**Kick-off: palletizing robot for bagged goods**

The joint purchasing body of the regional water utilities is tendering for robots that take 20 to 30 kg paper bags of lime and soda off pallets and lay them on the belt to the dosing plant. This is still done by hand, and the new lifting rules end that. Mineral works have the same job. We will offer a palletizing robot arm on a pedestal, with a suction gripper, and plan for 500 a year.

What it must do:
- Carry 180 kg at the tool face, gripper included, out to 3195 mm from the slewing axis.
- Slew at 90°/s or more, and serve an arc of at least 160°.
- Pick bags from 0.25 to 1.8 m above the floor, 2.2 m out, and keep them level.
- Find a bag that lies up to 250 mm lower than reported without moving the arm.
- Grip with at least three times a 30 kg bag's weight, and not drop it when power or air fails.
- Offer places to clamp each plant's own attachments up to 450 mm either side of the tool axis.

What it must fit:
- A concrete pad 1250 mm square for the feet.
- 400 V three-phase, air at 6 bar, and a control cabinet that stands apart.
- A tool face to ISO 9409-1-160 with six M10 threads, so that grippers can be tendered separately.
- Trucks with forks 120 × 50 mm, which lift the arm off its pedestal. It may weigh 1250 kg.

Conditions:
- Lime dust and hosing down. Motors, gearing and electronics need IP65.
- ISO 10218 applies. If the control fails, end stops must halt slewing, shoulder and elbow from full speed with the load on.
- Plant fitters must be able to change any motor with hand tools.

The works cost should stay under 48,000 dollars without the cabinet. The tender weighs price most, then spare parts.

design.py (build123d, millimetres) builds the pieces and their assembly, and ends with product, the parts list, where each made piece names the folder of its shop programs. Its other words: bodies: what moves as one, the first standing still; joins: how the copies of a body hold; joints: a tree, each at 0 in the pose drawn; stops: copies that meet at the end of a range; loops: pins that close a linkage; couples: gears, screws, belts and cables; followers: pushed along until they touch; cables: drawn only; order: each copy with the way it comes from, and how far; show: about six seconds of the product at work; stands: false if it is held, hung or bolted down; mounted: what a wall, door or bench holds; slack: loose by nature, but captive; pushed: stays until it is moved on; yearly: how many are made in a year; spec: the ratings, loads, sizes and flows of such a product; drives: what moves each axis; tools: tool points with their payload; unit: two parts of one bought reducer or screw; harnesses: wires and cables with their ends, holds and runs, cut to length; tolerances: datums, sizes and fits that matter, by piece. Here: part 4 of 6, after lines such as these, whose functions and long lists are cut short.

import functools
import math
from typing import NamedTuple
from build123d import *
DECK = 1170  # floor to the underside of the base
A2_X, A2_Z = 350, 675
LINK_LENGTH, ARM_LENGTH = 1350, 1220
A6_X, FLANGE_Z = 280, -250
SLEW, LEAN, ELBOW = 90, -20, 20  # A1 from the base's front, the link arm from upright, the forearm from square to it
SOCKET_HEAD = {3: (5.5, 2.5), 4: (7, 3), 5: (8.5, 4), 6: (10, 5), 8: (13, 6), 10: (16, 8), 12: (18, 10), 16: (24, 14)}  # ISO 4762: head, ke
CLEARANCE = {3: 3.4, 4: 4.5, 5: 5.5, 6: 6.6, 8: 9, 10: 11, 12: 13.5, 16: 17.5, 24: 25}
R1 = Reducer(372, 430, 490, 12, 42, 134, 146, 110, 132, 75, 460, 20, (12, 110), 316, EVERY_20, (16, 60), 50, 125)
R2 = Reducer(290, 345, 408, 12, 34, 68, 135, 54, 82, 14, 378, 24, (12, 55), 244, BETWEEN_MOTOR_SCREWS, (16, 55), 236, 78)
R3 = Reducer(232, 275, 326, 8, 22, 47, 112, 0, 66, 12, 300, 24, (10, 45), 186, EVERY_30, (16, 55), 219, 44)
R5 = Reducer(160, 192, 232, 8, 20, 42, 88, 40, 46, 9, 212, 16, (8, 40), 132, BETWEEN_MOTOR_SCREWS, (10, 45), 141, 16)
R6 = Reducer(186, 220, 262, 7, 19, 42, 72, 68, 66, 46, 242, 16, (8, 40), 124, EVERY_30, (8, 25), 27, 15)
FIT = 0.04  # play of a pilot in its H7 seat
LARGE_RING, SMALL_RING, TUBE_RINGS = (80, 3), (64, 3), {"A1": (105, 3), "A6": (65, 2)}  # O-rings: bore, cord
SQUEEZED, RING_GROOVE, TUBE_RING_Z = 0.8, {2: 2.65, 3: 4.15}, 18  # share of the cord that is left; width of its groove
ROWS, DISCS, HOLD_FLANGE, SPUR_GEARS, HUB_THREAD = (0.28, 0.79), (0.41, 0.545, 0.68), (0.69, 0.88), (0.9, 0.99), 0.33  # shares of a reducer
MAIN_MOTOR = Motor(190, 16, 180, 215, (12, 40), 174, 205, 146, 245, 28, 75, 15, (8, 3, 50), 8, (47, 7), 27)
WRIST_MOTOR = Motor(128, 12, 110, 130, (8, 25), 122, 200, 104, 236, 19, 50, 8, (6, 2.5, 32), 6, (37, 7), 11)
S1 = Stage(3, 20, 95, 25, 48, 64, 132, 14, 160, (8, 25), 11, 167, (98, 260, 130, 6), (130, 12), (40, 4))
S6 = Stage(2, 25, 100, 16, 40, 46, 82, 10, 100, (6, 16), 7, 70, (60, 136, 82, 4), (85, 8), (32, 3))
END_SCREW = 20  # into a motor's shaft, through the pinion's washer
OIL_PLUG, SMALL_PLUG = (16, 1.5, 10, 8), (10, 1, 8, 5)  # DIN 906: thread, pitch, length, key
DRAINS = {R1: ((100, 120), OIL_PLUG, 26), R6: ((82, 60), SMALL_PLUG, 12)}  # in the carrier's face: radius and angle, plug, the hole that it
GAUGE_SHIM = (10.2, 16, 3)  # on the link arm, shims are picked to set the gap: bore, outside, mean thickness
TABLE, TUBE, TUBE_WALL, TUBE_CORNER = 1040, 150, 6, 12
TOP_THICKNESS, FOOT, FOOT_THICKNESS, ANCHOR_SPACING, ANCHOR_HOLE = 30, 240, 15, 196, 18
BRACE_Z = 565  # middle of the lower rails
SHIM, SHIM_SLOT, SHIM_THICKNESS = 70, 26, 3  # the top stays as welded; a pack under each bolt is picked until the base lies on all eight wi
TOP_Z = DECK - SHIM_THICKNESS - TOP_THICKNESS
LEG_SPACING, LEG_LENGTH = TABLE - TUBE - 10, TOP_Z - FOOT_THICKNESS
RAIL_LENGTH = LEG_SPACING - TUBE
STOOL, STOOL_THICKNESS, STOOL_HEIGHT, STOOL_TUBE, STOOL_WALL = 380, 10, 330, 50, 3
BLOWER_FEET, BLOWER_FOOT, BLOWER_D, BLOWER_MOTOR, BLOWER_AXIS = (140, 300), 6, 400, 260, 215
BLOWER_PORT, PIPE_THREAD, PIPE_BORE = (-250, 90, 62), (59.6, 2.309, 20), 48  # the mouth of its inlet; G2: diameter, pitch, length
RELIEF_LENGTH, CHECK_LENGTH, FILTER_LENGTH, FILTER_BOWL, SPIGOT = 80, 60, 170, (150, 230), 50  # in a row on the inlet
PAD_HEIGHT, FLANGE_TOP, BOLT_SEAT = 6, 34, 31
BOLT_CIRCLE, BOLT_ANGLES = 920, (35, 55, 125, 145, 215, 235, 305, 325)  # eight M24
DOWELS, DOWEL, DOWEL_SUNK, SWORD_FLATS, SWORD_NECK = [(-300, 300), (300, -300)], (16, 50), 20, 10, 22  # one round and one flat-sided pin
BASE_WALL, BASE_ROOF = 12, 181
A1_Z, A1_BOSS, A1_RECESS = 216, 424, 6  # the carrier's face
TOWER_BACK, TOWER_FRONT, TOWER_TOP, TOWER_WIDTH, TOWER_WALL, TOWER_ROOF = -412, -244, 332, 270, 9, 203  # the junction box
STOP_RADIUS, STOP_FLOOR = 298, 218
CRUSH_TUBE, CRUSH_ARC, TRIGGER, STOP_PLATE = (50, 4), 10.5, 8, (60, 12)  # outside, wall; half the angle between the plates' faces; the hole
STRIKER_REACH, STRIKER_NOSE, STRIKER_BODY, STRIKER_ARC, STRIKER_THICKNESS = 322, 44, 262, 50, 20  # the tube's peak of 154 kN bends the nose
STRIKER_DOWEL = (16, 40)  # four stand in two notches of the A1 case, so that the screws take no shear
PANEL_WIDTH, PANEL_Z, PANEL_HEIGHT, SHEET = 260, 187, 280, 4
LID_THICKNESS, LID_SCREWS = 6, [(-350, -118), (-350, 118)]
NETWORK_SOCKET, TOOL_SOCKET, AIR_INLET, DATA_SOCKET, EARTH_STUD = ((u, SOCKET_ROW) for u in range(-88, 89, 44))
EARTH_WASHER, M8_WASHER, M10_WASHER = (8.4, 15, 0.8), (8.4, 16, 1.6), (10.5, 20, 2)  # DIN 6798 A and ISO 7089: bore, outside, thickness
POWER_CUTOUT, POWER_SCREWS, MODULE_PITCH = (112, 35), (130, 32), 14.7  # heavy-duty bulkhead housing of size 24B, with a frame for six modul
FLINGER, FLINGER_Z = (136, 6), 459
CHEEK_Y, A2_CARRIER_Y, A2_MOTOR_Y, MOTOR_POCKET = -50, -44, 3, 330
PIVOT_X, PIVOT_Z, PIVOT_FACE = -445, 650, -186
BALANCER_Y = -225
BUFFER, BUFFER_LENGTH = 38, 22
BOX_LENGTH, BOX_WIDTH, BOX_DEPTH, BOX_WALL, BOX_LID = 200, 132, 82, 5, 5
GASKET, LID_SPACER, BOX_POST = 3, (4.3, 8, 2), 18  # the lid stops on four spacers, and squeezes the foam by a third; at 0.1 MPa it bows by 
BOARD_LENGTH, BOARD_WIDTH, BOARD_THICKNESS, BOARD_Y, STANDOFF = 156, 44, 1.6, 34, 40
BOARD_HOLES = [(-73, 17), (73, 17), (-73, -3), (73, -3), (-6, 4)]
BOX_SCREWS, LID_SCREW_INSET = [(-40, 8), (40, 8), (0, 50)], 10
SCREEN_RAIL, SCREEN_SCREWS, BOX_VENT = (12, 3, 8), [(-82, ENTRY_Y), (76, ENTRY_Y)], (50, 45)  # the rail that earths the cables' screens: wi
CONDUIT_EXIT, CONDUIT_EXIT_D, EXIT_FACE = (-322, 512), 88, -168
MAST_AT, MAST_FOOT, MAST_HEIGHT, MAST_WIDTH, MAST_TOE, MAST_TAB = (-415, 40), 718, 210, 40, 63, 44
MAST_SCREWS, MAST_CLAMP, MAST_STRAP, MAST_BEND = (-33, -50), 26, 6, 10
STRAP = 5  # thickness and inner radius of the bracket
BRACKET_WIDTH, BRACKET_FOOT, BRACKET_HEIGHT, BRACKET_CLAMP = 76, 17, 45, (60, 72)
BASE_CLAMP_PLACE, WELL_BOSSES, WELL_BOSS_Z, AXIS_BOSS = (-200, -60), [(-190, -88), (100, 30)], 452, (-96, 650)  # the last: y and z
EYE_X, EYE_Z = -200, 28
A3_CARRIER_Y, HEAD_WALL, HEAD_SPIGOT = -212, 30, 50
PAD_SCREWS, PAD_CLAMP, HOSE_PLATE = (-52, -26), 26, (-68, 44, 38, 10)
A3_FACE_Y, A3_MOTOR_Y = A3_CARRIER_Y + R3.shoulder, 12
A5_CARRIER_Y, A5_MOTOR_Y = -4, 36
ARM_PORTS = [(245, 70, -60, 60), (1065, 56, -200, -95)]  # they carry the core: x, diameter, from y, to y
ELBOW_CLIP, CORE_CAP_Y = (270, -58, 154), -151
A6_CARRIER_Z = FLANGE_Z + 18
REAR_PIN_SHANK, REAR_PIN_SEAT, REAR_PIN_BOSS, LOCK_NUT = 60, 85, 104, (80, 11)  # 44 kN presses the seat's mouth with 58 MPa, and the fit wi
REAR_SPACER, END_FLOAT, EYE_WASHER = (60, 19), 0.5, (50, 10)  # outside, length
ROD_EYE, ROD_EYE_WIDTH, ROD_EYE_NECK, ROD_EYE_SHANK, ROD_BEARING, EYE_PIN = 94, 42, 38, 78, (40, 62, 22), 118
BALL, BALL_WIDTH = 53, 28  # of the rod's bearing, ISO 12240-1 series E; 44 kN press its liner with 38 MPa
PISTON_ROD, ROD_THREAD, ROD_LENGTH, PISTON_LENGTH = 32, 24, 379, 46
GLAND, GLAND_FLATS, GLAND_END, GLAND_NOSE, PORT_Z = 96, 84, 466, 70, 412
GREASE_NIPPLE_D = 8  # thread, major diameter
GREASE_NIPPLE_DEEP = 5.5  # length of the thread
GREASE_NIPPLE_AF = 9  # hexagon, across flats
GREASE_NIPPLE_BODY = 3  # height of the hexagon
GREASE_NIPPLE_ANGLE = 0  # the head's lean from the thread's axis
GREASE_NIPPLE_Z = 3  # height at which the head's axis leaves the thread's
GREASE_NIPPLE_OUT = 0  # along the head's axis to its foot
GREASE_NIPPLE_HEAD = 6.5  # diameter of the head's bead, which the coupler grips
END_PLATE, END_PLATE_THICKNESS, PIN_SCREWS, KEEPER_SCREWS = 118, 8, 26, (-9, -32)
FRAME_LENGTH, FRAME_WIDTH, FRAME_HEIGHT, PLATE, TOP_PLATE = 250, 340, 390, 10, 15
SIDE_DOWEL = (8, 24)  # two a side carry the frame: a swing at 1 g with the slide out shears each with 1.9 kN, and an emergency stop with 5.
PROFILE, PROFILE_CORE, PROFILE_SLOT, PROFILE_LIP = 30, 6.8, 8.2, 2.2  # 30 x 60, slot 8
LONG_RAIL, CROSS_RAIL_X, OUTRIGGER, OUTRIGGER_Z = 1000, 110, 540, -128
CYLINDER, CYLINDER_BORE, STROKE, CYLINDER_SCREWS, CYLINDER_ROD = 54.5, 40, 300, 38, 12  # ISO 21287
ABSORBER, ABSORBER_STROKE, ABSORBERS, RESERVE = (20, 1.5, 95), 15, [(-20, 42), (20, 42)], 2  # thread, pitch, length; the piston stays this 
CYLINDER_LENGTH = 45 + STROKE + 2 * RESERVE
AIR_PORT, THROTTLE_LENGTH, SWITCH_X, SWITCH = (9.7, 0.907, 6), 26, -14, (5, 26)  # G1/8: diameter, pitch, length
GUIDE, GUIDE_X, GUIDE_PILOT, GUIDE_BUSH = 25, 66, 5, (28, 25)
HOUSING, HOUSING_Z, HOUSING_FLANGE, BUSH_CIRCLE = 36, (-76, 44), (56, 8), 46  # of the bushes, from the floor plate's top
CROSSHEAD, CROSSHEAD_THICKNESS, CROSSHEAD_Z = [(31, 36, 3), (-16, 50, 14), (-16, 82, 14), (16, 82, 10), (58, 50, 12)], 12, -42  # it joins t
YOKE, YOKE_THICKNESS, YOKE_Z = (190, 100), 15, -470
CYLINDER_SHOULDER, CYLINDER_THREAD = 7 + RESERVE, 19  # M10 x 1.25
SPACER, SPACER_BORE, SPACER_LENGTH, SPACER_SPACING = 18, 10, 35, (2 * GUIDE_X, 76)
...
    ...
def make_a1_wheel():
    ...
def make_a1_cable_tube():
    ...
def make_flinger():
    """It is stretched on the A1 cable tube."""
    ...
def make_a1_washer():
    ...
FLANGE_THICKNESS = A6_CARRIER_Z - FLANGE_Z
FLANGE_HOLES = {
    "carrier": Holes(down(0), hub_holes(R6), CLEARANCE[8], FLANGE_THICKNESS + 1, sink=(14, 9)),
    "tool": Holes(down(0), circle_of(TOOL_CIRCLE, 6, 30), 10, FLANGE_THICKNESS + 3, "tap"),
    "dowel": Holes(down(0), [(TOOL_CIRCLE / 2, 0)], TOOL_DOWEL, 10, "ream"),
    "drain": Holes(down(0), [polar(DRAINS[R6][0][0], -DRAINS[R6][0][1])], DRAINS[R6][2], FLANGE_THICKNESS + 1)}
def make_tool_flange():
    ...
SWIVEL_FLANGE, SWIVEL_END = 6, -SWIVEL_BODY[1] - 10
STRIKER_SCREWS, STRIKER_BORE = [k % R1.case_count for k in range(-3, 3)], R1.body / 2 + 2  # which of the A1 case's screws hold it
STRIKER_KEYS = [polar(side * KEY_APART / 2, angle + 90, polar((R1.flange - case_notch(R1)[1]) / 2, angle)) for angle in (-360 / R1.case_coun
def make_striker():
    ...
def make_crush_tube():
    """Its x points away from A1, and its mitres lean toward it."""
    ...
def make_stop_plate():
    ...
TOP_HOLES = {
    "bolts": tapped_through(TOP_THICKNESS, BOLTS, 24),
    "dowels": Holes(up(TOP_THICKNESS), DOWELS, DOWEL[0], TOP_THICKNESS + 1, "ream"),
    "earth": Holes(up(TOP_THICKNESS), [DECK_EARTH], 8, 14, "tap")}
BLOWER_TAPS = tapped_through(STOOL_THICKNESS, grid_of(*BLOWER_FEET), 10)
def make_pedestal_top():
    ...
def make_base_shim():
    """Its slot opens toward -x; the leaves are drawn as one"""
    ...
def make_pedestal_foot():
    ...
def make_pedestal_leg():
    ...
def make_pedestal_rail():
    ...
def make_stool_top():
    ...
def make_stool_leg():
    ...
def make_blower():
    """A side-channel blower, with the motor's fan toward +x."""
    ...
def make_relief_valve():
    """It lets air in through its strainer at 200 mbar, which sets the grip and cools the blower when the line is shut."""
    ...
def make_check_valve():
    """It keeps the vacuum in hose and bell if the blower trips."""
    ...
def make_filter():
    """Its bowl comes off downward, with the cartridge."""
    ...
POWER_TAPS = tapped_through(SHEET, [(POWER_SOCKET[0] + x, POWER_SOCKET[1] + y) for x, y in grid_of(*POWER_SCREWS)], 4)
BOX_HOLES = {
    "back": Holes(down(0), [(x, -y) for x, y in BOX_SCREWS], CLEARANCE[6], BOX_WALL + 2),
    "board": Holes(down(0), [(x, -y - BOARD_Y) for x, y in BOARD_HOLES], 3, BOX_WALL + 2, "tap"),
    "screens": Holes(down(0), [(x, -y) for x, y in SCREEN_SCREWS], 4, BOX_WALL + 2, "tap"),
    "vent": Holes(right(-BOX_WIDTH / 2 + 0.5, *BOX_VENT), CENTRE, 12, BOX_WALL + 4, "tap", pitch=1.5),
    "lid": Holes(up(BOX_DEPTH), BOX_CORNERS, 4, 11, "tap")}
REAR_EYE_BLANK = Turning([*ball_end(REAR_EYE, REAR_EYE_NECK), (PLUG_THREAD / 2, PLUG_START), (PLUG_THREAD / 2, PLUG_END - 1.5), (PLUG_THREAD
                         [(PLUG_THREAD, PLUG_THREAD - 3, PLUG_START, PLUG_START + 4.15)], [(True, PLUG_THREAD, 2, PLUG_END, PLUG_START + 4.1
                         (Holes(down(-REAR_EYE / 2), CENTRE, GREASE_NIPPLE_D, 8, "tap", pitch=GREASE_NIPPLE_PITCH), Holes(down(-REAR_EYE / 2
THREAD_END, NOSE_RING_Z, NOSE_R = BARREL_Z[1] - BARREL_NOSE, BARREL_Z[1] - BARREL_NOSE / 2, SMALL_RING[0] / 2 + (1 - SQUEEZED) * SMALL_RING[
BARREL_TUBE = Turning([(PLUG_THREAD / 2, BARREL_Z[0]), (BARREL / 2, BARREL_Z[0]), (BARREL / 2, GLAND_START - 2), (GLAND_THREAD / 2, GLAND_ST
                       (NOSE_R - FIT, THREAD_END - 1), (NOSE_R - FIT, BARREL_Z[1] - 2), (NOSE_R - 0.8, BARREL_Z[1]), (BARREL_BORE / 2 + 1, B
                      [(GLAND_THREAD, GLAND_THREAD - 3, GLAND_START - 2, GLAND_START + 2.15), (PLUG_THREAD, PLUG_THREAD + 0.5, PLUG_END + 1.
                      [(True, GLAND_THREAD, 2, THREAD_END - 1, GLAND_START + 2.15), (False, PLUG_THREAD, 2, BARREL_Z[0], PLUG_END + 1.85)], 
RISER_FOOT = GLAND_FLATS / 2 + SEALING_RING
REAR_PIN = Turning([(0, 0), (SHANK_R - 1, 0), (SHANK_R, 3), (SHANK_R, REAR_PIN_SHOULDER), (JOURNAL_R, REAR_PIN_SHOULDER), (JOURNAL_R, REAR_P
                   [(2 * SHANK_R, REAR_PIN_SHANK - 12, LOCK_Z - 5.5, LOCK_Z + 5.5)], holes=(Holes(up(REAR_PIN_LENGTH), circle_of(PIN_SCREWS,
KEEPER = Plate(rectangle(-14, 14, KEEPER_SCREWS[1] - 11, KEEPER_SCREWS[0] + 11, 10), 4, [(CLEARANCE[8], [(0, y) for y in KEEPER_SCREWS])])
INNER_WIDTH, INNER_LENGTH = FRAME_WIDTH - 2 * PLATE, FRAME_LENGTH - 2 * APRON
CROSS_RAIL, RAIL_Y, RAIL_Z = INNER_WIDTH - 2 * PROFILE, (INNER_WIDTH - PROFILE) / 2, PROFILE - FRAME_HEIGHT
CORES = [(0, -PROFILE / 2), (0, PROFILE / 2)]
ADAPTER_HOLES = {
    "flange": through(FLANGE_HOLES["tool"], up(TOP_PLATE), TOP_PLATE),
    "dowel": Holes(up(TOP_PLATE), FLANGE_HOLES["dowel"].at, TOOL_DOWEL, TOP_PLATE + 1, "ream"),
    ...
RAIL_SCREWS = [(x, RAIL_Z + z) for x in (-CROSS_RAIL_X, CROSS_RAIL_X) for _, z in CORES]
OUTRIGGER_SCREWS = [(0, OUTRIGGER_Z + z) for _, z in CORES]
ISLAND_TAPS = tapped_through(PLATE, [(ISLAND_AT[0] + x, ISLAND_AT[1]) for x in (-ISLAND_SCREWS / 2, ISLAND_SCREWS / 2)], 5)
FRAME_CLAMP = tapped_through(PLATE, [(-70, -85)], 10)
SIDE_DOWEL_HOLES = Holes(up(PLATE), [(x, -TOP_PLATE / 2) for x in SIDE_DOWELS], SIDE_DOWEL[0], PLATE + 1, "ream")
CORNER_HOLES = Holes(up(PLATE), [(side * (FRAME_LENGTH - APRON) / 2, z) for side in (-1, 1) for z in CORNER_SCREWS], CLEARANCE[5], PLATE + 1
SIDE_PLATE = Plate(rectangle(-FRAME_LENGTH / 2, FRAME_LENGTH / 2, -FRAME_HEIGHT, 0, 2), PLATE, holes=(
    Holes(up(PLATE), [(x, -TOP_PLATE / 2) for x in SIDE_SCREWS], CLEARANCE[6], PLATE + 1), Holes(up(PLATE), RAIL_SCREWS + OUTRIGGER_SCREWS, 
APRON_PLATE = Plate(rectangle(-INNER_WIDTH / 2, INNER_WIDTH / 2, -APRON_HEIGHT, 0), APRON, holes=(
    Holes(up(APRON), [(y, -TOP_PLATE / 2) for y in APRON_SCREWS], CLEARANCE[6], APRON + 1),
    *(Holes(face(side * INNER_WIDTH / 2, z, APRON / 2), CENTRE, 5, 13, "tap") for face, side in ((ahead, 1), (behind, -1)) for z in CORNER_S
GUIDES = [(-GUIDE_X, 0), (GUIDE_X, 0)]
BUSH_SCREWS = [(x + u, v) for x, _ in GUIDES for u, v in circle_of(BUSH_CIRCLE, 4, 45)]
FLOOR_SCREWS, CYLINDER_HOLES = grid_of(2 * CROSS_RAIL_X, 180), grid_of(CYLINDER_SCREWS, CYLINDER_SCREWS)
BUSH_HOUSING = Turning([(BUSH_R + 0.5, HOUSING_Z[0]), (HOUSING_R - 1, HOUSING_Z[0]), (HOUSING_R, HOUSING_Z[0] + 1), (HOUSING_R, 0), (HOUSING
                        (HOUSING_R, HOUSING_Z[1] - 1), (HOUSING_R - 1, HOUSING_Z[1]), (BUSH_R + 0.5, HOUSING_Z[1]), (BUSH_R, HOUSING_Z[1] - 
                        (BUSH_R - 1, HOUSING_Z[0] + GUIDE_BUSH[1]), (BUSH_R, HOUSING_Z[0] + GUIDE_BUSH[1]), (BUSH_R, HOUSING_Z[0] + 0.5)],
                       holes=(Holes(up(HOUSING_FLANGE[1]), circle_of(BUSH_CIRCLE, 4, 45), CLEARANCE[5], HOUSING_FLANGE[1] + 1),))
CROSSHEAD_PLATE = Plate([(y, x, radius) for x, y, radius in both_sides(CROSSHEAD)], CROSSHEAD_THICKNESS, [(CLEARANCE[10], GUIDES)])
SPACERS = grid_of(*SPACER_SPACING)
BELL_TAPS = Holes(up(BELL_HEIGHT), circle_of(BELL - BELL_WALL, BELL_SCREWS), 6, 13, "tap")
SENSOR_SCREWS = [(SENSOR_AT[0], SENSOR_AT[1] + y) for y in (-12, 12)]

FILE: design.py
def make_guide_housing():
    return turning(BUSH_HOUSING)


def make_crosshead():
    return plate(CROSSHEAD_PLATE)


def make_spacer():
    with BuildPart() as spacer:
        Cylinder(SPACER / 2, SPACER_LENGTH, align=ON_FLOOR)
        Hole(SPACER_BORE / 2)
    return spacer.part


def make_absorber():
    """Its front face lies on z = 0, and the plunger comes out upward."""
    with BuildPart() as absorber:
        add(rod(ABSORBER[0], -ABSORBER[2], 0))
        add([rod(6 + FIT, -5, 0), rod(12 + FIT, -10 - ABSORBER_STROKE, -5), hexagon(8, -ABSORBER[2], 5 - ABSORBER[2])], mode=SUBTRACT)
    return absorber.part


def make_absorber_plunger():
    with BuildPart() as plunger:
        add([rod(12, -10, -5), rod(6, -5, ABSORBER_STROKE)])
    return plunger.part


def make_throttle():
    """It lets air into the cylinder freely, and meters it out."""
    with BuildPart() as throttle:
        add([rod(AIR_PORT[0], -AIR_PORT[2], 0), hexagon(13, 0, 5), rod(14, 5, THROTTLE_LENGTH), rod(7, 0, 18, ahead(0, 0, 12))])
        add(rod(4, -AIR_PORT[2], THROTTLE_LENGTH), mode=SUBTRACT)
    return throttle.part


def make_vacuum_switch():
    with BuildPart() as switch:
        add([rod(SMALL_PLUG[0], -SMALL_PLUG[2], 0), hexagon(14, 0, 8), slab(centred(30, 30, 3), 8, 56)])
    return switch.part


def make_rail_cap():
    with BuildPart() as cap:
        add([slab(centred(PROFILE, 2 * PROFILE, 2), 0, RAIL_CAP), *(rod(PROFILE_CORE + 0.1, -8, 0, at=at) for at in CORES)])
    return cap.part


ANGLE_HOLES = [face(0, ANGLE_SCREW, z) for face in (left, ahead) for _, z in CORES]


def make_rail_bracket():
    leg, t, height = ANGLE
    with BuildPart() as bracket:
        add(slab([(0, 0), (leg, 0), (leg, t), (t, t, 3), (t, leg), (0, leg)], -height / 2, height / 2))
        add([rod(CLEARANCE[6], 0, t, plane) for plane in ANGLE_HOLES], mode=SUBTRACT)
    return bracket.part


CYLINDER_CAP = 16
CYLINDER_PORTS = [right(-CYLINDER / 2, 0, z) for z in (CYLINDER_CAP / 2, CYLINDER_LENGTH - CYLINDER_CAP / 2)]
SLOT_Y = 5.5 - CYLINDER / 2  # the floor of the slot for the switches
CYLINDER_SWITCHES = [right(SLOT_Y, SWITCH_X, z) for z in (CYLINDER_CAP + 16, CYLINDER_LENGTH - CYLINDER_CAP - 16)]


def make_cylinder_body():
    """ISO 21287, with its two switches clamped in their slot; its front face lies on z = 0 and the rod points down."""
    with BuildPart() as body:
        add([slab(centred(CYLINDER, CYLINDER, 5), z, z + CYLINDER_CAP) for z in (0, CYLINDER_LENGTH - CYLINDER_CAP)])
        add(slab(centred(CYLINDER - 3, CYLINDER - 3, 6), CYLINDER_CAP, CYLINDER_LENGTH - CYLINDER_CAP))
        add([*(rod(AIR_PORT[0], -AIR_PORT[2] - 2, 0, port) for port in CYLINDER_PORTS), block(SWITCH_X - SWITCH[0] / 2, SWITCH_X + SWITCH[0] / 2, -CYLINDER, SLOT_Y, CYLINDER_CAP, CYLINDER_LENGTH - CYLINDER_CAP)], mode=SUBTRACT)
        add([slab(centred(*SWITCH), 0, SWITCH[0], plane) for plane in CYLINDER_SWITCHES])
        add(rod(4, CYLINDER_CAP / 2, CYLINDER_LENGTH - CYLINDER_CAP / 2, at=(0, 1.5 - CYLINDER_BORE / 2)), mode=SUBTRACT)
        add([rod(CYLINDER_BORE, CYLINDER_CAP, CYLINDER_LENGTH - CYLINDER_CAP), rod(CYLINDER_ROD + 0.1, 0, CYLINDER_CAP), *(rod(6, 0, 16, at=at) for at in CYLINDER_HOLES)], mode=SUBTRACT)
    return body.part


def make_cylinder_rod():
    top = CYLINDER_LENGTH - CYLINDER_CAP
    with BuildPart() as piston:
        add([rod(CYLINDER_BORE - 0.1, CYLINDER_CAP + STROKE + RESERVE, top - RESERVE), rod(CYLINDER_ROD, -CYLINDER_SHOULDER, top - RESERVE), rod(10, -CYLINDER_SHOULDER - CYLINDER_THREAD, -CYLINDER_SHOULDER)])
    return piston.part


def make_hammer_nut():
    """Its shoulders lie on z = 0, and the groove runs along x."""
    with BuildPart() as nut:
        add([slab(both_sides([(0, 8), (-2.4, 8), (-4.2, 6)]), -3.9, 3.9, Plane((0, 0, 0), (0, 0, 1), (1, 0, 0))), block(-3.9, 3.9, -3.9, 3.9, 0, 1.6)])
        Cylinder(3, 12, mode=SUBTRACT)
    return nut.part


def make_vacuum_valve():
    """It stands on the head plate, over the duct; the hose goes on its spigot."""
    way = right(0, 0, VALVE_AXIS)
    with BuildPart() as valve:
        add([block(-36, 36, VALVE_END + 40, DUCT_Y + 36, 0, 2 * VALVE_AXIS, 6), block(-58, 58, -275, -165, 0, 6, 6), rod(HOSE - 6, -VALVE_END - 40, -VALVE_END, way)])
        add([rod(DUCT - 2, -DUCT_Y, -VALVE_END, way), rod(DUCT, 0, VALVE_AXIS + DUCT / 2, at=(0, DUCT_Y)), *(rod(CLEARANCE[6], 0, 6, at=at) for at in VALVE_SCREWS)], mode=SUBTRACT)
    return valve.part


def make_valve_actuator():
    with BuildPart() as actuator:
        with Locations((0, VALVE_END + 14, -36)):
            Box(96, 86, 72)
        fillet(actuator.edges().filter_by(Axis.X), 16)
        add(block(-30, 30, VALVE_END + 41, VALVE_END + 57, -20, 0))
        add(rod(12, 48, 60, ahead(0, VALVE_END + 14, -30)))
    return actuator.part


ISLAND_PORTS = {"supply": (-24, 26, 20), "down": (-8, 26, 20), "up": (8, 26, 20), "vacuum": (24, 26, 20)}


def make_valve_island():
    """Two valves on a manifold; push-in ports above, an M12 socket below."""
    with BuildPart() as island:
        add([slab(centred(ISLAND_SCREWS + 14, 36, 3), 0, 30), *(block(x - 10, x + 10, -34, 16, 30, 52, 2) for x in (-11, 11))])
        add([rod(13, 18, y, left(0, x, z)) for x, y, z in ISLAND_PORTS.values()])
        add(rod(14, 18, 28, right(0, 0, 16)))
        add([rod(CLEARANCE[5], 0, 30, at=(x, 0)) for x in (-ISLAND_SCREWS / 2, ISLAND_SCREWS / 2)], mode=SUBTRACT)
    return island.part


TERMINAL_SCREWS = [(0, y) for y in (-TERMINAL[1] / 2 - 12, TERMINAL[1] / 2 + 12)]
TERMINAL_PORTS = dict(zip(("valves", "vacuum", "sensor", "camera", "down", "up", "arm", "spare"), [(x, y) for x in (-30, -2) for y in (-51, -17, 17, 51)]))


def make_terminal_box():
    """A fieldbus box with eight M12 sockets on top."""
    with BuildPart() as box:
        add([block(15 - TERMINAL[0], 15, -TERMINAL[1] / 2, TERMINAL[1] / 2, 0, TERMINAL[2], 4), slab(centred(24, TERMINAL[1] + 44, 4), 0, 4)])
        add([rod(14, TERMINAL[2], TERMINAL[2] + 10, at=at) for at in TERMINAL_PORTS.values()])
        add([block(18 - TERMINAL[0], 12, 3 - TERMINAL[1] / 2, TERMINAL[1] / 2 - 3, 3, TERMINAL[2] - 3), *(rod(CLEARANCE[6], 0, 4, at=at) for at in TERMINAL_SCREWS)], mode=SUBTRACT)
    return box.part


CAMERA_SCREWS = [(0, y) for y in (-CAMERA[1] / 2 - 10, CAMERA[1] / 2 + 10)]
CAMERA_SOCKETS = {"supply": right(-CAMERA[1] / 2 - 10, 0, -60), "network": behind(-CAMERA[0] / 2 - 10, 40 - CAMERA[1] / 2, -60)}


def make_camera():
    """It hangs from z = 0 and looks down."""
    with BuildPart() as camera:
        add([slab(centred(*CAMERA[:2], 6), -CAMERA[2], 0), slab(centred(24, CAMERA[1] + 40, 4), -4, 0), *(rod(14, -10, 0, socket) for socket in CAMERA_SOCKETS.values())])
        add([*(rod(44, -CAMERA[2], 4 - CAMERA[2], at=(0, y)) for y in (-160, 0, 160)), *(rod(CLEARANCE[6], -4, 0, at=at) for at in CAMERA_SCREWS)], mode=SUBTRACT)
    return camera.part


def make_bag_sensor():
    with BuildPart() as sensor:
        add([block(-50, 8, -18, 18, 0, 3, 2), block(-62, -38, -10, 10, -42, 12, 2), rod(12, -52, -42, at=(-50, 0))])
        add([rod(CLEARANCE[4], 0, 3, at=(0, y - SENSOR_AT[1])) for _, y in SENSOR_SCREWS], mode=SUBTRACT)
    return sensor.part


# ---------------------------------------------------------------- standard parts
@functools.cache
def make_cap_screw(d, length):
    head, key = SOCKET_HEAD[d]
    with BuildPart() as screw:
        revolve(section([(0, -length), (d / 2 - 0.4, -length), (d / 2, 0.4 - length), (d / 2, 0), (head / 2, 0), (head / 2, 0.9 * d), (head / 2 - 0.1 * d, d), (0, d)]), Axis.Z)
        add(hexagon(key, 0.45 * d, d), mode=SUBTRACT)
    return screw.part


def make_hex_bolt(d, length, flats, height):
    with BuildPart() as bolt:
        add([hexagon(flats, 0, height), rod(d, -length, 0)])
    return bolt.part


def make_nut(d, flats, height):
    with BuildPart() as nut:
        add(hexagon(flats, 0, height))
        Hole(d / 2)
    return nut.part


def make_washer(bore, outside, thickness):
    with BuildPart() as washer:
        add(sleeve(outside, bore, 0, thickness))
    return washer.part


def make_dowel(d, length):
    with BuildPart() as dowel:
        Cylinder(d / 2, length, align=ON_FLOOR)
        chamfer(dowel.edges().filter_by(GeomType.CIRCLE), d / 10)
    return dowel.part


SWORD_SHANK, SWORD_HEAD = (DOWEL[0] + FIT) / 2, (DOWEL[0] - FIT) / 2  # pressed into the pedestal, sliding in the base
SWORD = Turning([(0, 0), (DOWEL[0] / 2 - 1, 0), (SWORD_SHANK, 2), (SWORD_SHANK, DOWEL_SUNK), (SWORD_HEAD, DOWEL_SUNK), (SWORD_HEAD, DOWEL[1] - 4), (DOWEL[0] / 2 - 1.5, DOWEL[1]), (0, DOWEL[1])])


def make_sword_pin():
    """Its flats face the round pin, so that it only clocks the base."""
    d, length = DOWEL
    with BuildPart() as sword:
        add(turning(SWORD))
        add([block(side * SWORD_FLATS / 2, side * d, -d, d, SWORD_NECK, length) for side in (1, -1)], mode=SUBTRACT)
    return sword.part


def make_oil_plug(d, pitch, length, key):
    with BuildPart() as plug:
        add(rod(d, -length, 0))
        add(hexagon(key, -length / 2, 0), mode=SUBTRACT)
    return plug.part


def make_grease_nipple():
    lean = math.radians(GREASE_NIPPLE_ANGLE)
    along = (math.sin(lean), 0, math.cos(lean))
    with BuildPart() as nipple:
        Cylinder(GREASE_NIPPLE_D / 2, GREASE_NIPPLE_DEEP, align=(Align.CENTER, Align.CENTER, Align.MAX))
        chamfer(nipple.edges().group_by(Axis.Z)[0], 0.6)
        with BuildSketch():
            RegularPolygon(GREASE_NIPPLE_AF / 2, 6, major_radius=False, rotation=30)  # a flat faces +x
        extrude(amount=GREASE_NIPPLE_BODY)
        with BuildSketch(Plane(origin=(0, 0, GREASE_NIPPLE_Z), x_dir=(along[2], 0, -along[0]), z_dir=(0, -1, 0))):  # half the head
            f = GREASE_NIPPLE_OUT
            Polygon((0, 0), (3, 0), (3, f), (2.45, f + 1.4), (2.45, f + 2.8), (GREASE_NIPPLE_HEAD / 2, f + 3.8), (GREASE_NIPPLE_HEAD / 2, f + 4.9), (1.6, f + 7.5), (0, f + 7.5), align=None)
        revolve(axis=Axis((0, 0, GREASE_NIPPLE_Z), along))
        with Locations(Plane(origin=(0, 0, GREASE_NIPPLE_Z), x_dir=(along[2], 0, -along[0]), z_dir=along).offset(GREASE_NIPPLE_OUT + 7.5)):
            Cylinder(1, 1, mode=Mode.SUBTRACT)
            with Locations((0, 0, -0.9)):
                Sphere(0.9)  # the ball that closes it
        with Locations((0, 0, -GREASE_NIPPLE_DEEP)):
            Cylinder(1.25, GREASE_NIPPLE_DEEP + GREASE_NIPPLE_Z, align=(Align.CENTER, Align.CENTER, Align.MIN), mode=Mode.SUBTRACT)
    return nipple.part


def make_core_cap():
    """It closes the hole that carried the forearm's core."""
    r = ARM_PORTS[1][1] / 2
    with BuildPart() as cap:
        revolve(section([(0, 0), (r + 0.5, 0, 1), (r + 0.5, -6), (r - 2, -6), (r - 2, -2), (0, -2)]), Axis.Z)
    return cap.part


def make_standoff():
    with BuildPart() as standoff:
        add([hexagon(5.5, 0, STANDOFF), rod(3, -BOX_WALL, 0)])
        add(rod(3, STANDOFF - 8, STANDOFF), mode=SUBTRACT)
    return standoff.part


def make_buffer():
    with BuildPart() as buffer:
        revolve(section([(0, -12), (4, -12), (4, 0), (BUFFER / 2, 0), (BUFFER / 2, BUFFER_LENGTH, 3), (0, BUFFER_LENGTH)]), Axis.Z)
    return buffer.part


def make_clamp(rings, stud):
    """Lined pipe clamps on an M10 stud; their axis is x."""
    with BuildPart() as clamp:
        add([rod(10, -stud, rings[-1][1]), hexagon(17, 0, 7)])
        for bore, height in rings:
            add([rod(bore + 6, -CLAMP_WIDTH / 2, CLAMP_WIDTH / 2, ahead(0, 0, height)), block(-8, 8, -bore / 2 - 15, bore / 2 + 15, height - 4, height + 4, 3)])
            add([rod(8, height - 8, height + 8, at=(0, side * (bore / 2 + 9))) for side in (1, -1)])
        add([rod(bore, -CLAMP_WIDTH, CLAMP_WIDTH, ahead(0, 0, height)) for bore, height in rings], mode=SUBTRACT)
    return clamp.part


def make_conduit_bush():
    with BuildPart() as bush:
        revolve(section([(CONDUIT / 2, -26), (CONDUIT_EXIT_D / 2 - 2, -26), (CONDUIT_EXIT_D / 2 + 1, -22), (CONDUIT_EXIT_D / 2 + 1, 0), (CONDUIT_EXIT_D / 2 + 7, 0), (CONDUIT_EXIT_D / 2 + 7, 6, 3), (CONDUIT / 2, 8)]), Axis.Z)
    return bush.part


def make_power_socket():
    with BuildPart() as socket:
        add([slab(centred(POWER_SCREWS[0] + 10, POWER_SCREWS[1] + 13, 4), 0, 4), slab(centred(POWER_CUTOUT[0] + 8, POWER_CUTOUT[1] + 8, 5), 4, 30), slab(centred(POWER_CUTOUT[0] - 2, POWER_CUTOUT[1] - 2, 3), -16, 0)])
        add([slab(centred(POWER_CUTOUT[0] - 2, POWER_CUTOUT[1] - 2, 3), 14, 30), *(rod(CLEARANCE[4], 0, 4, at=at) for at in grid_of(*POWER_SCREWS))], mode=SUBTRACT)
    return socket.part


def make_panel_socket(thread, bore):
    """A round socket or a bulkhead union, which a nut holds in the panel."""
    with BuildPart() as socket:
        add([hexagon(thread + 6, 0, 4), rod(thread + 3, 4, 22), rod(thread, -16, 0)])
        add(rod(bore, 8, 22), mode=SUBTRACT)
    return socket.part


# ---------------------------------------------------------------- where everything stands
BASE = Pos(0, 0, DECK)
COLUMN = BASE * Rot(0, 0, SLEW)
LINK = COLUMN * Pos(A2_X, 0, A2_Z) * Rot(0, LEAN, 0)
ARM = LINK * Pos(0, 0, LINK_LENGTH) * Rot(0, ELBOW, 0)
WRIST = ARM * Pos(ARM_LENGTH, 0, 0) * Rot(0, -LEAN - ELBOW, 0)
TOOL = WRIST * Pos(A6_X, 0, FLANGE_Z)
OVER = Rot(180, 0, 0)


def point(frame, x=0, y=0, z=0):
    return [round(v, 3) for v in (frame * Pos(x, y, z)).position]


def way(frame, x=0, y=0, z=1):
    return [round(v, 6) for v in ((frame * Pos(x, y, z)).position - frame.position).normalized()]


def on(frame, plane):
    return frame * plane.location


def heads(frame, holes, lift=0):
    """Where the screws stand that go into these holes."""
    return [on(frame, holes.plane) * Pos(*at, lift) for at in holes.at]


def spots(frame, places, z=0):
    return [frame * Pos(*at, z) for at in places]


def mouth(frame, holes, turn=0):
    return heads(frame, holes)[0] * Rot(0, 0, turn)


def beside(pivot, width):
    return [on(pivot, left(width / 2)), on(pivot, right(-width / 2))]


def in_step(frame, step):
    return on(frame, step.plane) * Pos(0, 0, SQUEEZED * LARGE_RING[1] / 2 - step.depth)


# each reducer's case and carrier, each motor and its rotor
CASE = {"A1": on(COLUMN, up(A1_Z)), "A2": on(LINK, right(A2_CARRIER_Y)), "A3": on(ARM, left(A3_CARRIER_Y)), "A5": on(ARM, right(A5_CARRIER_Y, ARM_LENGTH)), "A6": on(WRIST, up(A6_CARRIER_Z, A6_X))}
HUB = {"A1": on(BASE, up(A1_Z)), "A2": on(COLUMN, right(A2_CARRIER_Y, *A2_AT)), "A3": on(LINK, left(A3_CARRIER_Y, *A3_AT)), "A5": on(WRIST, right(A5_CARRIER_Y)), "A6": on(TOOL, up(FLANGE_THICKNESS))}
REDUCERS = {"A1": R1, "A2": R2, "A3": R3, "A5": R5, "A6": R6}
STAGES = {"A1": S1, "A6": S6}
MOTORS = {"A1": MAIN_MOTOR, "A2": MAIN_MOTOR, "A3": MAIN_MOTOR, "A5": WRIST_MOTOR, "A6": WRIST_MOTOR}
MOTOR_SEATS = {"A1": (COLUMN, COLUMN_HOLES["A1 motor"], 180), "A2": (COLUMN, COLUMN_HOLES["A2 motor"], 180), "A3": (ARM, ARM_HOLES["motor"], 0), "A5": (WRIST, SWING_HOLES["A5 motor"], -90), "A6": (WRIST, SWING_HOLES["A6 motor"], 180)}
MOTOR = {axis: on(frame, holes.plane) * Rot(0, 0, turn) * OVER for axis, (frame, holes, turn) in MOTOR_SEATS.items()}
ROTOR = MOTOR | {axis: on(frame, holes.plane) * Rot(0, 0, s.angle + 180 + 180 / s.pinion) * OVER for axis, s in STAGES.items() for frame, holes, _ in [MOTOR_SEATS[axis]]}

CENTRE_GEAR = {axis: CASE[axis] * Rot(0, 0, s.angle) for axis, s in STAGES.items()}
WHEEL = {axis: CENTRE_GEAR[axis] * Pos(0, 0, REDUCERS[axis].length + s.rest) for axis, s in STAGES.items()}
PINION_END = {axis: MOTORS[axis].collar + s.pinion_length for axis, s in STAGES.items()}
REACH = {"A2": A2_MOTOR_Y - A2_CARRIER_Y + R2.length + 3, "A3": A3_MOTOR_Y - A3_CARRIER_Y - round(SPUR_GEARS[0] * R3.length), "A5": A5_MOTOR_Y - A5_CARRIER_Y + round(SPUR_GEARS[1] * R5.length)}
MAIN_AXES, WRIST_AXES = ("A1", "A2", "A3"), ("A5", "A6")

REAR_PIVOT, FRONT_PIVOT = COLUMN * Pos(PIVOT_X, BALANCER_Y, PIVOT_Z), LINK * Pos(EYE_X, BALANCER_Y, EYE_Z)
SPAN = FRONT_PIVOT.position - REAR_PIVOT.position
BALANCER = Plane(REAR_PIVOT.position, Vector(way(COLUMN, 0, 1, 0)).cross(SPAN), SPAN).location
PISTON_FACE = SPAN.length - ROD_EYE_SHANK - ROD_LENGTH
PISTON_AT = BALANCER * Pos(0, 0, PISTON_FACE - PISTON_LENGTH)
EYE_AT = BALANCER * Pos(0, 0, SPAN.length) * Rot(0, 180, 0)
RISERS = [on(BALANCER, Plane((side * RISER_FOOT, 0, PORT_Z), (0, -side, 0), (side, 0, 0))) for side in (-1, 1)]
REAR_PIN_AT = on(COLUMN, COLUMN_SEATS["pin"].plane) * Pos(0, 0, -REAR_PIN_SEAT)
EYE_FACE = on(LINK, LINK_SEATS["pin"].plane)
EYE_PIN_AT = EYE_FACE * Pos(0, 0, -EYE_PIN)
END_PLATE_SCREWS = heads(REAR_PIN_AT, REAR_PIN.holes[0], END_PLATE_THICKNESS)
NIPPLE_AT = mouth(BALANCER, REAR_EYE_BLANK.holes[0])
EYE_WASHERS, EYE_PACKS = beside(FRONT_PIVOT, BALL_WIDTH), beside(FRONT_PIVOT, BALL_WIDTH + 2 * EYE_WASHER[1])
BREATHER_AT = mouth(BALANCER, BARREL_TUBE.holes[0])

LEGS = [Pos(x, y, FOOT_THICKNESS) * Rot(0, 0, 180 * (x > 0)) for x, y in grid_of(LEG_SPACING, LEG_SPACING)]
RAILS = [on(Rot(0, 0, turn), Plane((-RAIL_LENGTH / 2, LEG_SPACING / 2, z), (0, -1, 0), (1, 0, 0))) for z in (BRACE_Z, TOP_Z - TUBE / 2) for turn in range(0, 360, 90)]
STOOL_LEGS = [Pos(x, y, 0) * Rot(0, 0, 180 * (x > 0)) for x, y in grid_of(STOOL - STOOL_TUBE - 20, STOOL - STOOL_TUBE - 20)]
BLOWER = Pos(0, 0, STOOL_HEIGHT + STOOL_THICKNESS)
SUCTION_PORT = behind(*BLOWER_PORT).location
SUCTION = BLOWER * SUCTION_PORT
FILTER_AT = SUCTION * Pos(0, 0, RELIEF_LENGTH + CHECK_LENGTH)
BASE_SHIMS = [BASE * Rot(0, 0, angle) * Pos(BOLT_CIRCLE / 2, 0, -SHIM_THICKNESS) for angle in BOLT_ANGLES]
STOP_Z = STOP_FLOOR + STOP_PLATE[0] / 2
CRUSH_TUBE_AT = on(BASE * Rot(0, 0, 180), left(0, STOP_RADIUS, STOP_Z))
STOP_PLATES = [on(BASE * Rot(0, 0, 180 + side * CRUSH_ARC), face(0, STOP_RADIUS, STOP_Z)) for face, side in ((left, -1), (right, 1))]
STRIKER_AT = COLUMN * Pos(0, 0, A1_Z + R1.seat - STRIKER_THICKNESS)
A1_CASE_SCREWS = heads(COLUMN, COLUMN_HOLES["A1 case"], R1.shoulder - R1.seat)
PANEL_AT = on(BASE, BASE_HOLES["panel"].plane)
LID_AT = BASE * Pos(0, 0, TOWER_TOP)
BOX = on(COLUMN, BOX_PLANE)
BOARD_AT = BOX * Pos(0, BOARD_Y, BOX_WALL + STANDOFF)
MAST = COLUMN * Pos(*MAST_AT, MAST_FOOT)
BRACKET = on(COLUMN, COLUMN_HOLES["bracket"].plane)
PADS = [on(LINK, LINK_HOLES[f"pad {k}"].plane) for k in range(2)]
A1_DRAIN, A6_DRAIN = (HUB[axis] * Pos(*polar(*DRAINS[REDUCERS[axis]][0])) * OVER for axis in STAGES)
OIL_PLUGS = [*(mouth(frame, holes[name]) for frame, holes, names in (
    (COLUMN, COLUMN_HOLES, ("level", "filler")), (LINK, LINK_HOLES, ("filler", "drain")), (ARM, ARM_HOLES, ("A3 filler", "A3 drain", "A5 filler")), (WRIST, SWING_HOLES, ("level", "filler"))) for name in names), A1_DRAIN]
SMALL_PLUGS = [mouth(ARM, ARM_HOLES["A5 drain"]), A6_DRAIN]
LARGE_RINGS = [in_step(COLUMN, COLUMN_SEATS["A1 motor ring"]), in_step(COLUMN, COLUMN_SEATS["A2 motor ring"]), in_step(ARM, ARM_SEATS["motor ring"]), in_step(COLUMN, COLUMN_SEATS["A2 carrier ring"])]
SMALL_RINGS = [*(in_step(WRIST, SWING_SEATS[f"{name} ring"]) for name in ("A5 motor", "A6 motor", "A5 carrier")), BALANCER * Pos(0, 0, NOSE_RING_Z)]
BUFFERS = [*(on(COLUMN, plane) for plane in A2_BUFFERS), *(on(ARM, plane) for plane in A3_BUFFERS)]
ADAPTER_AT = TOOL * Pos(0, 0, -TOP_PLATE)
GAUGE_SHIMS = [mouth(LINK, LINK_HOLES[f"{axis} gauge"]) for axis in ("A2", "A3")]
CARTRIDGES = [mouth(COLUMN, COLUMN_HOLES["gauge"]), *(shim * Pos(0, 0, GAUGE_SHIM[2]) for shim in GAUGE_SHIMS), mouth(ARM, ARM_HOLES["gauge"])]
NOTCHES = [mouth(frame, holes["notch"]) for frame, holes in ((BASE, BASE_HOLES), (COLUMN, COLUMN_HOLES), (ARM, ARM_HOLES), (WRIST, SWING_HOLES), (ADAPTER_AT, ADAPTER_HOLES))]
SWIVEL_AT = on(WRIST, SWING_HOLES["swivel"].plane)
CORE_CAP_AT = on(ARM, right(CORE_CAP_Y, ARM_PORTS[1][0]))
BOX_VENT_AT = mouth(BOX, BOX_HOLES["vent"])
# A serrated washer bites through the paint under each earth wire: on the panel, in the base, on the pedestal and in the link arm
EARTH_POINTS = [PANEL_AT * Pos(*EARTH_STUD) * OVER, mouth(BASE, BASE_HOLES["earth"]), mouth(Pos(0, 0, TOP_Z), TOP_HOLES["earth"]), mouth(LINK, LINK_HOLES["earth"])]
EARTH_SCREWS = [place * Pos(0, 0, EARTH_WASHER[2]) for place in EARTH_POINTS]

SIDES = [on(TOOL * Rot(0, 0, turn), right(-INNER_WIDTH / 2)) for turn in (0, 180)]
APRONS = [on(TOOL * Rot(0, 0, turn), ahead(INNER_LENGTH / 2)) for turn in (0, 180)]
SIDE_DOWELS_AT = [place for side in SIDES for place in heads(side, SIDE_DOWEL_HOLES, -SIDE_DOWEL[1])]
FLOOR_TOP = TOOL * Pos(0, 0, -FRAME_HEIGHT)
FLOOR_UNDERSIDE = on(TOOL, down(-FRAME_HEIGHT - TOP_PLATE))
YOKE_TOP, YOKE_UNDERSIDE = TOOL * Pos(0, 0, YOKE_Z), on(TOOL, down(YOKE_Z - YOKE_THICKNESS))
HEAD_TOP = TOOL * Pos(0, 0, HEAD_Z)
BELL_AT = HEAD_TOP * Pos(0, 0, -HEAD_THICKNESS - BELL_HEIGHT)
ISLAND = SIDES[0] * Pos(*ISLAND_AT, PLATE)
TERMINAL_AT = TOOL * Pos(-CROSS_RAIL_X, 0, RAIL_Z + PROFILE)
CAMERA_AT = TOOL * Pos(0, CAMERA_Y, OUTRIGGER_Z - PROFILE)
SENSOR = HEAD_TOP * Pos(*SENSOR_AT)
VACUUM_SWITCH = HEAD_TOP * Pos(*VACUUM_SWITCH_AT)
THROTTLES, SWITCHES = ([on(FLOOR_TOP, plane) for plane in planes] for planes in (CYLINDER_PORTS, CYLINDER_SWITCHES))
GUIDE_BUSHES = [place * Pos(0, 0, z) for place in spots(FLOOR_TOP, GUIDES) for z in (HOUSING_Z[0], HOUSING_Z[1] - GUIDE_BUSH[1])]
CROSSHEAD_AT = TOOL * Pos(0, 0, CROSSHEAD_Z)
ABSORBERS_AT = [CROSSHEAD_AT * Pos(*ABSORBERS[0], -STROKE), YOKE_TOP * Pos(*ABSORBERS[1]) * OVER]  # the crosshead meets the first, the yoke the second
PLUNGERS = [ABSORBERS_AT[0], ABSORBERS_AT[1] * Pos(0, 0, -ABSORBER_STROKE)]
LONG_RAILS, OUTRIGGER_AT = [on(TOOL, ahead(-LONG_RAIL / 2, y, RAIL_Z)) for y in (-RAIL_Y, RAIL_Y)], on(TOOL, left(FRAME_WIDTH / 2, 0, OUTRIGGER_Z))
RAIL_CAPS = [*(rail * place for rail in LONG_RAILS for place in (OVER, Pos(0, 0, LONG_RAIL))), OUTRIGGER_AT * Pos(0, 0, OUTRIGGER)]
RAIL_BRACKETS = [TOOL * Pos(x, y, RAIL_Z) * Rot(0, 0, turn) for (x, y), turn in zip(grid_of(2 * CROSS_RAIL_X + PROFILE, CROSS_RAIL), (90, 180, 0, -90))]
BRACKET_HOLES = [on(bracket, plane) for bracket in RAIL_BRACKETS for plane in ANGLE_HOLES]
HAMMER_NUTS = [place * Pos(0, 0, -PROFILE_LIP) for place in (
    *(place * Rot(0, 0, 90) for place in (*spots(FLOOR_TOP * OVER, FLOOR_SCREWS), *spots(TERMINAL_AT, TERMINAL_SCREWS), *spots(CAMERA_AT * OVER, CAMERA_SCREWS))), *BRACKET_HOLES)]

BASE_CLAMP_AT, WELL_CLAMP_AT, WRIST_CLAMP_AT = mouth(BASE, BASE_HOLES["clip"], 55), mouth(COLUMN, COLUMN_HOLES["clips"]), mouth(WRIST, SWING_HOLES["clip"], 90)
LEAD_CLAMP_AT, GRIPPER_CLAMP_AT = heads(COLUMN, COLUMN_HOLES["clips"])[1], SIDES[0] * Pos(*FRAME_CLAMP.at[0]) * OVER
AXIS_CLAMP_AT = on(COLUMN, left(AXIS_BOSS[0], 0, AXIS_BOSS[1])) * Rot(0, 0, -90)
EXIT = on(COLUMN, right(EXIT_FACE, *CONDUIT_EXIT))
CONDUIT_CLAMPS = [on(BRACKET, left(BRACKET_HEIGHT, *BRACKET_CLAMP)), *(mouth(LINK, LINK_HOLES[f"clip {k}"], 90) for k in range(2)), mouth(ARM, ARM_HOLES["elbow clip"])]
MAST_CLAMP_AT = MAST * Pos(MAST_CLAMP, 0, MAST_HEIGHT) * Rot(0, 0, -75)
HOSE_CLAMPS = [pad * Pos(PAD_CLAMP, 0, HOSE_PLATE[3]) * Rot(0, 0, 90) for pad in PADS]
TWIN_CLAMPS = [mouth(ARM, ARM_HOLES[f"clip {k}"]) for k in range(2)]

SCREWS = {  # ISO 4762: body, size, places
    "Blower screw": ("stand", (10, 16), spots(BLOWER, BLOWER_TAPS.at, BLOWER_FOOT)),
    "A1 case screw": ("column", R1.case_screw, [place for k, place in enumerate(A1_CASE_SCREWS) if k not in STRIKER_SCREWS]),
    "Striker screw": ("column", (R1.case_screw[0], R1.case_screw[1] + STRIKER_THICKNESS), [A1_CASE_SCREWS[k] * Pos(0, 0, STRIKER_THICKNESS) for k in STRIKER_SCREWS]),
    "A2 case screw": ("link arm", R2.case_screw, heads(LINK, LINK_HOLES["A2 case"], R2.shoulder - R2.seat)),
    "A3 case screw": ("forearm", R3.case_screw, heads(ARM, ARM_HOLES["A3 case"], R3.shoulder - R3.seat)),
    "A5 case screw": ("forearm", R5.case_screw, heads(ARM, ARM_HOLES["A5 case"], R5.shoulder - R5.seat)),
    "A6 case screw": ("wrist", R6.case_screw, heads(WRIST, SWING_HOLES["A6 case"], R6.shoulder - R6.seat)),
    "A1 carrier screw": ("stand", R1.hub_screw, spots(on(BASE, down(BASE_ROOF)), hub_holes(R1))),
    "A2 carrier screw": ("column", R2.hub_screw, heads(COLUMN, COLUMN_HOLES["A2 carrier"], -COLUMN_HOLES["A2 carrier"].sink[1])),
    "A3 carrier screw": ("link arm", R3.hub_screw, spots(on(LINK, LINK_SEATS["screw heads"].plane), hub_holes(R3))),
    "A5 carrier screw": ("wrist", R5.hub_screw, heads(WRIST, SWING_HOLES["A5 carrier"], -SWING_HOLES["A5 carrier"].sink[1])),
    "A6 carrier screw": ("tool", R6.hub_screw, heads(TOOL, FLANGE_HOLES["carrier"], -FLANGE_HOLES["carrier"].sink[1])),
    **{f"{axis} motor screw": (body, MOTORS[axis].screw, heads(*MOTOR_SEATS[axis][:2], MOTORS[axis].flange)) for axis, body in zip(MOTORS, ("column", "column", "forearm", "wrist", "wrist"))},
    **{f"{axis} wheel screw": (f"{axis} wheel", s.screw, spots(WHEEL[axis], wheel_holes(s), s.width - s.sink)) for axis, s in STAGES.items()},
    **{f"{axis} shaft screw": (f"{axis} rotor", (MOTORS[axis].end_screw, END_SCREW), [ROTOR[axis] * Pos(0, 0, PINION_END[axis] + s.washer[1])]) for axis, s in STAGES.items()},
    **{f"{axis} shaft screw": (f"{axis} rotor", (MOTORS[axis].end_screw, length), [ROTOR[axis] * Pos(0, 0, REACH[axis])]) for axis, length in (("A2", 130), ("A3", 65), ("A5", 90))},
    "Panel screw": ("stand", (6, 12), spots(PANEL_AT, BASE_HOLES["panel"].at, SHEET)),
    "Socket screw": ("stand", (4, 8), heads(PANEL_AT, POWER_TAPS, 4)),
    "Earth screw": ("stand", (8, 20), EARTH_SCREWS[:1]),
    "Bonding screw": ("stand", (8, 12), EARTH_SCREWS[1:3]),
    "Link bonding screw": ("link arm", (8, 12), EARTH_SCREWS[3:]),
    "Lid screw": ("stand", (8, 20), spots(LID_AT, LID_SCREWS, LID_THICKNESS + M8_WASHER[2])),
    "Box screw": ("column", (6, 12), spots(BOX, BOX_SCREWS, BOX_WALL)),
    "Screen rail screw": ("column", (4, 12), spots(BOX, SCREEN_SCREWS, BOX_WALL + SCREEN_RAIL[2])),
    "Board screw": ("column", (3, 8), spots(BOARD_AT, BOARD_HOLES, BOARD_THICKNESS)),
    "Box lid screw": ("column", (4, 16), heads(BOX, BOX_HOLES["lid"], LID_SPACER[2] + BOX_LID)),
    "Mast screw": ("column", (8, 16), heads(COLUMN, COLUMN_HOLES["mast"], MAST_STRAP)),
    "Bracket screw": ("column", (8, 16), heads(COLUMN, COLUMN_HOLES["bracket"], STRAP)),
    "Pin screw": ("column", (10, 35), heads(COLUMN, COLUMN_HOLES["pin screw"])),
    "Keeper screw": ("link arm", (8, 16), spots(EYE_FACE, KEEPER.cut[0][1], KEEPER.thickness)),
    "Hose plate screw": ("link arm", (8, 20), [place for k in range(2) for place in heads(LINK, LINK_HOLES[f"pad {k}"], HOSE_PLATE[3])]),
    "Swivel screw": ("wrist", (5, 16), heads(WRIST, SWING_HOLES["swivel"], SWIVEL_FLANGE)),
    "Flange screw": ("tool", (10, 30), heads(TOOL, FLANGE_HOLES["tool"], TOP_PLATE)),
    "Side plate screw": ("tool", (6, 25), [place for side in SIDES for place in heads(side, SIDE_PLATE.holes[0])]),
    "Apron screw": ("tool", (6, 20), [place for apron in APRONS for place in heads(apron, APRON_PLATE.holes[0])]),
    "Corner screw": ("tool", (5, 20), [place for side in SIDES for place in heads(side, CORNER_HOLES)]),
    "Rail screw": ("tool", (8, 60), [place for side in SIDES for place in spots(side, RAIL_SCREWS, PLATE)]),
    "Rail bracket screw": ("tool", (6, 10), [place * Pos(0, 0, ANGLE[1]) for place in BRACKET_HOLES]),
    "Outrigger screw": ("tool", (8, 30), [place * OVER for place in spots(SIDES[1], OUTRIGGER_SCREWS)]),
    "Floor screw": ("tool", (6, 22), spots(FLOOR_UNDERSIDE, FLOOR_SCREWS)),
    "Cylinder screw": ("tool", (6, 25), spots(FLOOR_UNDERSIDE, CYLINDER_HOLES)),
    "Bush screw": ("tool", (5, 20), spots(FLOOR_TOP, BUSH_SCREWS, HOUSING_FLANGE[1])),
    "Island screw": ("tool", (5, 40), heads(SIDES[0], ISLAND_TAPS, 30)),
    "Terminal screw": ("tool", (6, 10), spots(TERMINAL_AT, TERMINAL_SCREWS, 4)),
    "Camera screw": ("tool", (6, 10), spots(CAMERA_AT * OVER, CAMERA_SCREWS, 4)),
    "Guide screw": ("head", (12, 30), spots(YOKE_UNDERSIDE, GUIDES)),
    "Crosshead screw": ("head", (10, 30), spots(CROSSHEAD_AT, GUIDES, CROSSHEAD_THICKNESS)),
    "Coupler screw": ("head", (10, 30), [YOKE_UNDERSIDE]),
    "Spacer screw": ("head", (8, 70), spots(on(HEAD_TOP, down(-HEAD_THICKNESS)), SPACERS)),
    "Bell screw": ("head", (6, 30), spots(HEAD_TOP, BELL_TAPS.at)),
    "Valve screw": ("head", (6, 16), spots(HEAD_TOP, VALVE_SCREWS, 6)),
    "Sensor screw": ("head", (4, 10), spots(HEAD_TOP, SENSOR_SCREWS, 3))}


def screws(name):
    _, size, places = SCREWS[name]
    return [(place, make_cap_screw(*size)) for place in places]


def rows(axis):
    return [CASE[axis] * Pos(0, 0, share * REDUCERS[axis].length) for share in ROWS]


if __name__ == "__main__":
    assembly = Compound(children=[
        *[place * piece for piece in [make_pedestal_foot()] for place in spots(Pos(), grid_of(LEG_SPACING, LEG_SPACING))],  # Pedestal foot
        *[place * piece for piece in [make_pedestal_leg()] for place in LEGS],  # Pedestal leg
        *[place * piece for piece in [make_pedestal_rail()] for place in RAILS],  # Pedestal rail
        Pos(0, 0, TOP_Z) * make_pedestal_top(),  # Pedestal top-1
        *[place * piece for piece in [make_stool_leg()] for place in STOOL_LEGS],  # Stool leg
        Pos(0, 0, STOOL_HEIGHT) * make_stool_top(),  # Stool top-1

        BLOWER * make_blower(),  # Blower-1
        *[place * screw for place, screw in screws("Blower screw")],  # Blower screw
        SUCTION * make_relief_valve(),  # Relief valve-1
        SUCTION * Pos(0, 0, RELIEF_LENGTH) * make_check_valve(),  # Check valve-1
        FILTER_AT * make_filter(),  # Filter-1
        BASE * Pos(*DOWELS[0], -DOWEL_SUNK - SHIM_THICKNESS) * make_dowel(*DOWEL),  # Base dowel-1
        BASE * Pos(*DOWELS[1], -DOWEL_SUNK - SHIM_THICKNESS) * Rot(0, 0, -45) * make_sword_pin(),  # Sword pin-1
        *[place * piece for piece in [make_base_shim()] for place in BASE_SHIMS],  # Base shim
        *[place * piece for piece in [make_washer(25, 44, 4)] for place in spots(BASE, BOLTS, BOLT_SEAT)],  # Base washer
        *[place * piece for piece in [make_hex_bolt(24, 65, 36, 15)] for place in spots(BASE, BOLTS, BOLT_SEAT + 4)],  # Base bolt
        BASE * make_base(),  # Base-1
        COLUMN * make_column(),  # Column-1
        LINK * make_link_arm(),  # Link arm-1
        ARM * make_forearm(),  # Forearm-1
        WRIST * make_swing_frame(),  # Swing frame-1
        TOOL * make_tool_flange(),  # Tool flange-1
        CASE["A1"] * make_reducer_case(R1, notched=True),  # A1 case-1
        HUB["A1"] * make_reducer_carrier(R1),  # A1 carrier-1
        *[place * piece for piece in [make_reducer_bearing(R1)] for place in rows("A1")],  # A1 main bearing
        CASE["A1"] * Pos(0, 0, R1.start) * make_reducer_seal(R1),  # A1 oil seal-1
        CASE["A1"] * Pos(0, 0, R1.shoulder + 6) * make_reducer_o_ring(R1),  # A1 O-ring-1
        HUB["A1"] * make_reducer_disc(R1, 1),  # A1 front disc-1
        HUB["A1"] * make_reducer_disc(R1, -1),  # A1 rear disc-1
        *[place * piece for piece in [make_reducer_crank(R1)] for place in spots(HUB["A1"], cranks(R1))],  # A1 crankshaft
        CENTRE_GEAR["A1"] * make_centre_gear(R1, S1),  # A1 centre gear-1
        WHEEL["A1"] * make_a1_wheel(),  # A1 wheel-1
        *[place * screw for place, screw in screws("A1 wheel screw")],  # A1 wheel screw
        ROTOR["A1"] * Pos(0, 0, MAIN_MOTOR.collar) * make_a1_pinion(),  # A1 pinion-1
        ROTOR["A1"] * Pos(0, 0, PINION_END["A1"]) * make_a1_washer(),  # A1 washer-1
        HUB["A1"] * Pos(0, 0, -S1.tube[3]) * make_a1_cable_tube(),  # A1 cable tube-1
        BASE * Pos(0, 0, FLINGER_Z) * make_flinger(),  # Flinger-1
        on(COLUMN, COLUMN_SEATS["seal"].plane) * Pos(0, 0, -S1.seal[1]) * make_tube_seal(R1, S1),  # A1 tube seal-1
        HUB["A1"] * Pos(0, 0, TUBE_RING_Z - S1.tube[3]) * make_o_ring(*TUBE_RINGS["A1"]),  # A1 tube O-ring-1
        *[place * screw for place, screw in screws("A1 shaft screw")],  # A1 shaft screw
        *[place * screw for place, screw in screws("A1 case screw")],  # A1 case screw
        STRIKER_AT * make_striker(),  # Striker-1
        *[place * piece for piece in [make_dowel(*STRIKER_DOWEL)] for place in spots(STRIKER_AT, STRIKER_KEYS)],  # Striker dowel
        *[place * screw for place, screw in screws("Striker screw")],  # Striker screw
        CRUSH_TUBE_AT * make_crush_tube(),  # Crush tube-1
        *[place * piece for piece in [make_stop_plate()] for place in STOP_PLATES],  # Stop plate
        *[place * screw for place, screw in screws("A1 carrier screw")],  # A1 carrier screw
        *[place * screw for place, screw in screws("A1 motor screw")],  # A1 motor screw
        CASE["A2"] * make_reducer_case(R2),  # A2 case-1
        HUB["A2"] * make_reducer_carrier(R2),  # A2 carrier-1
        *[place * piece for piece in [make_reducer_bearing(R2)] for place in rows("A2")],  # A2 main bearing
        CASE["A2"] * Pos(0, 0, R2.start) * make_reducer_seal(R2),  # A2 oil seal-1
        CASE["A2"] * Pos(0, 0, R2.shoulder + 6) * make_reducer_o_ring(R2),  # A2 O-ring-1
        HUB["A2"] * make_reducer_disc(R2, 1),  # A2 front disc-1
        HUB["A2"] * make_reducer_disc(R2, -1),  # A2 rear disc-1
        *[place * piece for piece in [make_reducer_crank(R2)] for place in spots(HUB["A2"], cranks(R2))],  # A2 crankshaft
        ROTOR["A2"] * make_input_gear(R2, MAIN_MOTOR, REACH["A2"]),  # A2 input gear-1
        *[place * screw for place, screw in screws("A2 shaft screw")],  # A2 shaft screw
        *[place * screw for place, screw in screws("A2 case screw")],  # A2 case screw
        *[place * screw for place, screw in screws("A2 carrier screw")],  # A2 carrier screw
        *[place * screw for place, screw in screws("A2 motor screw")],  # A2 motor screw
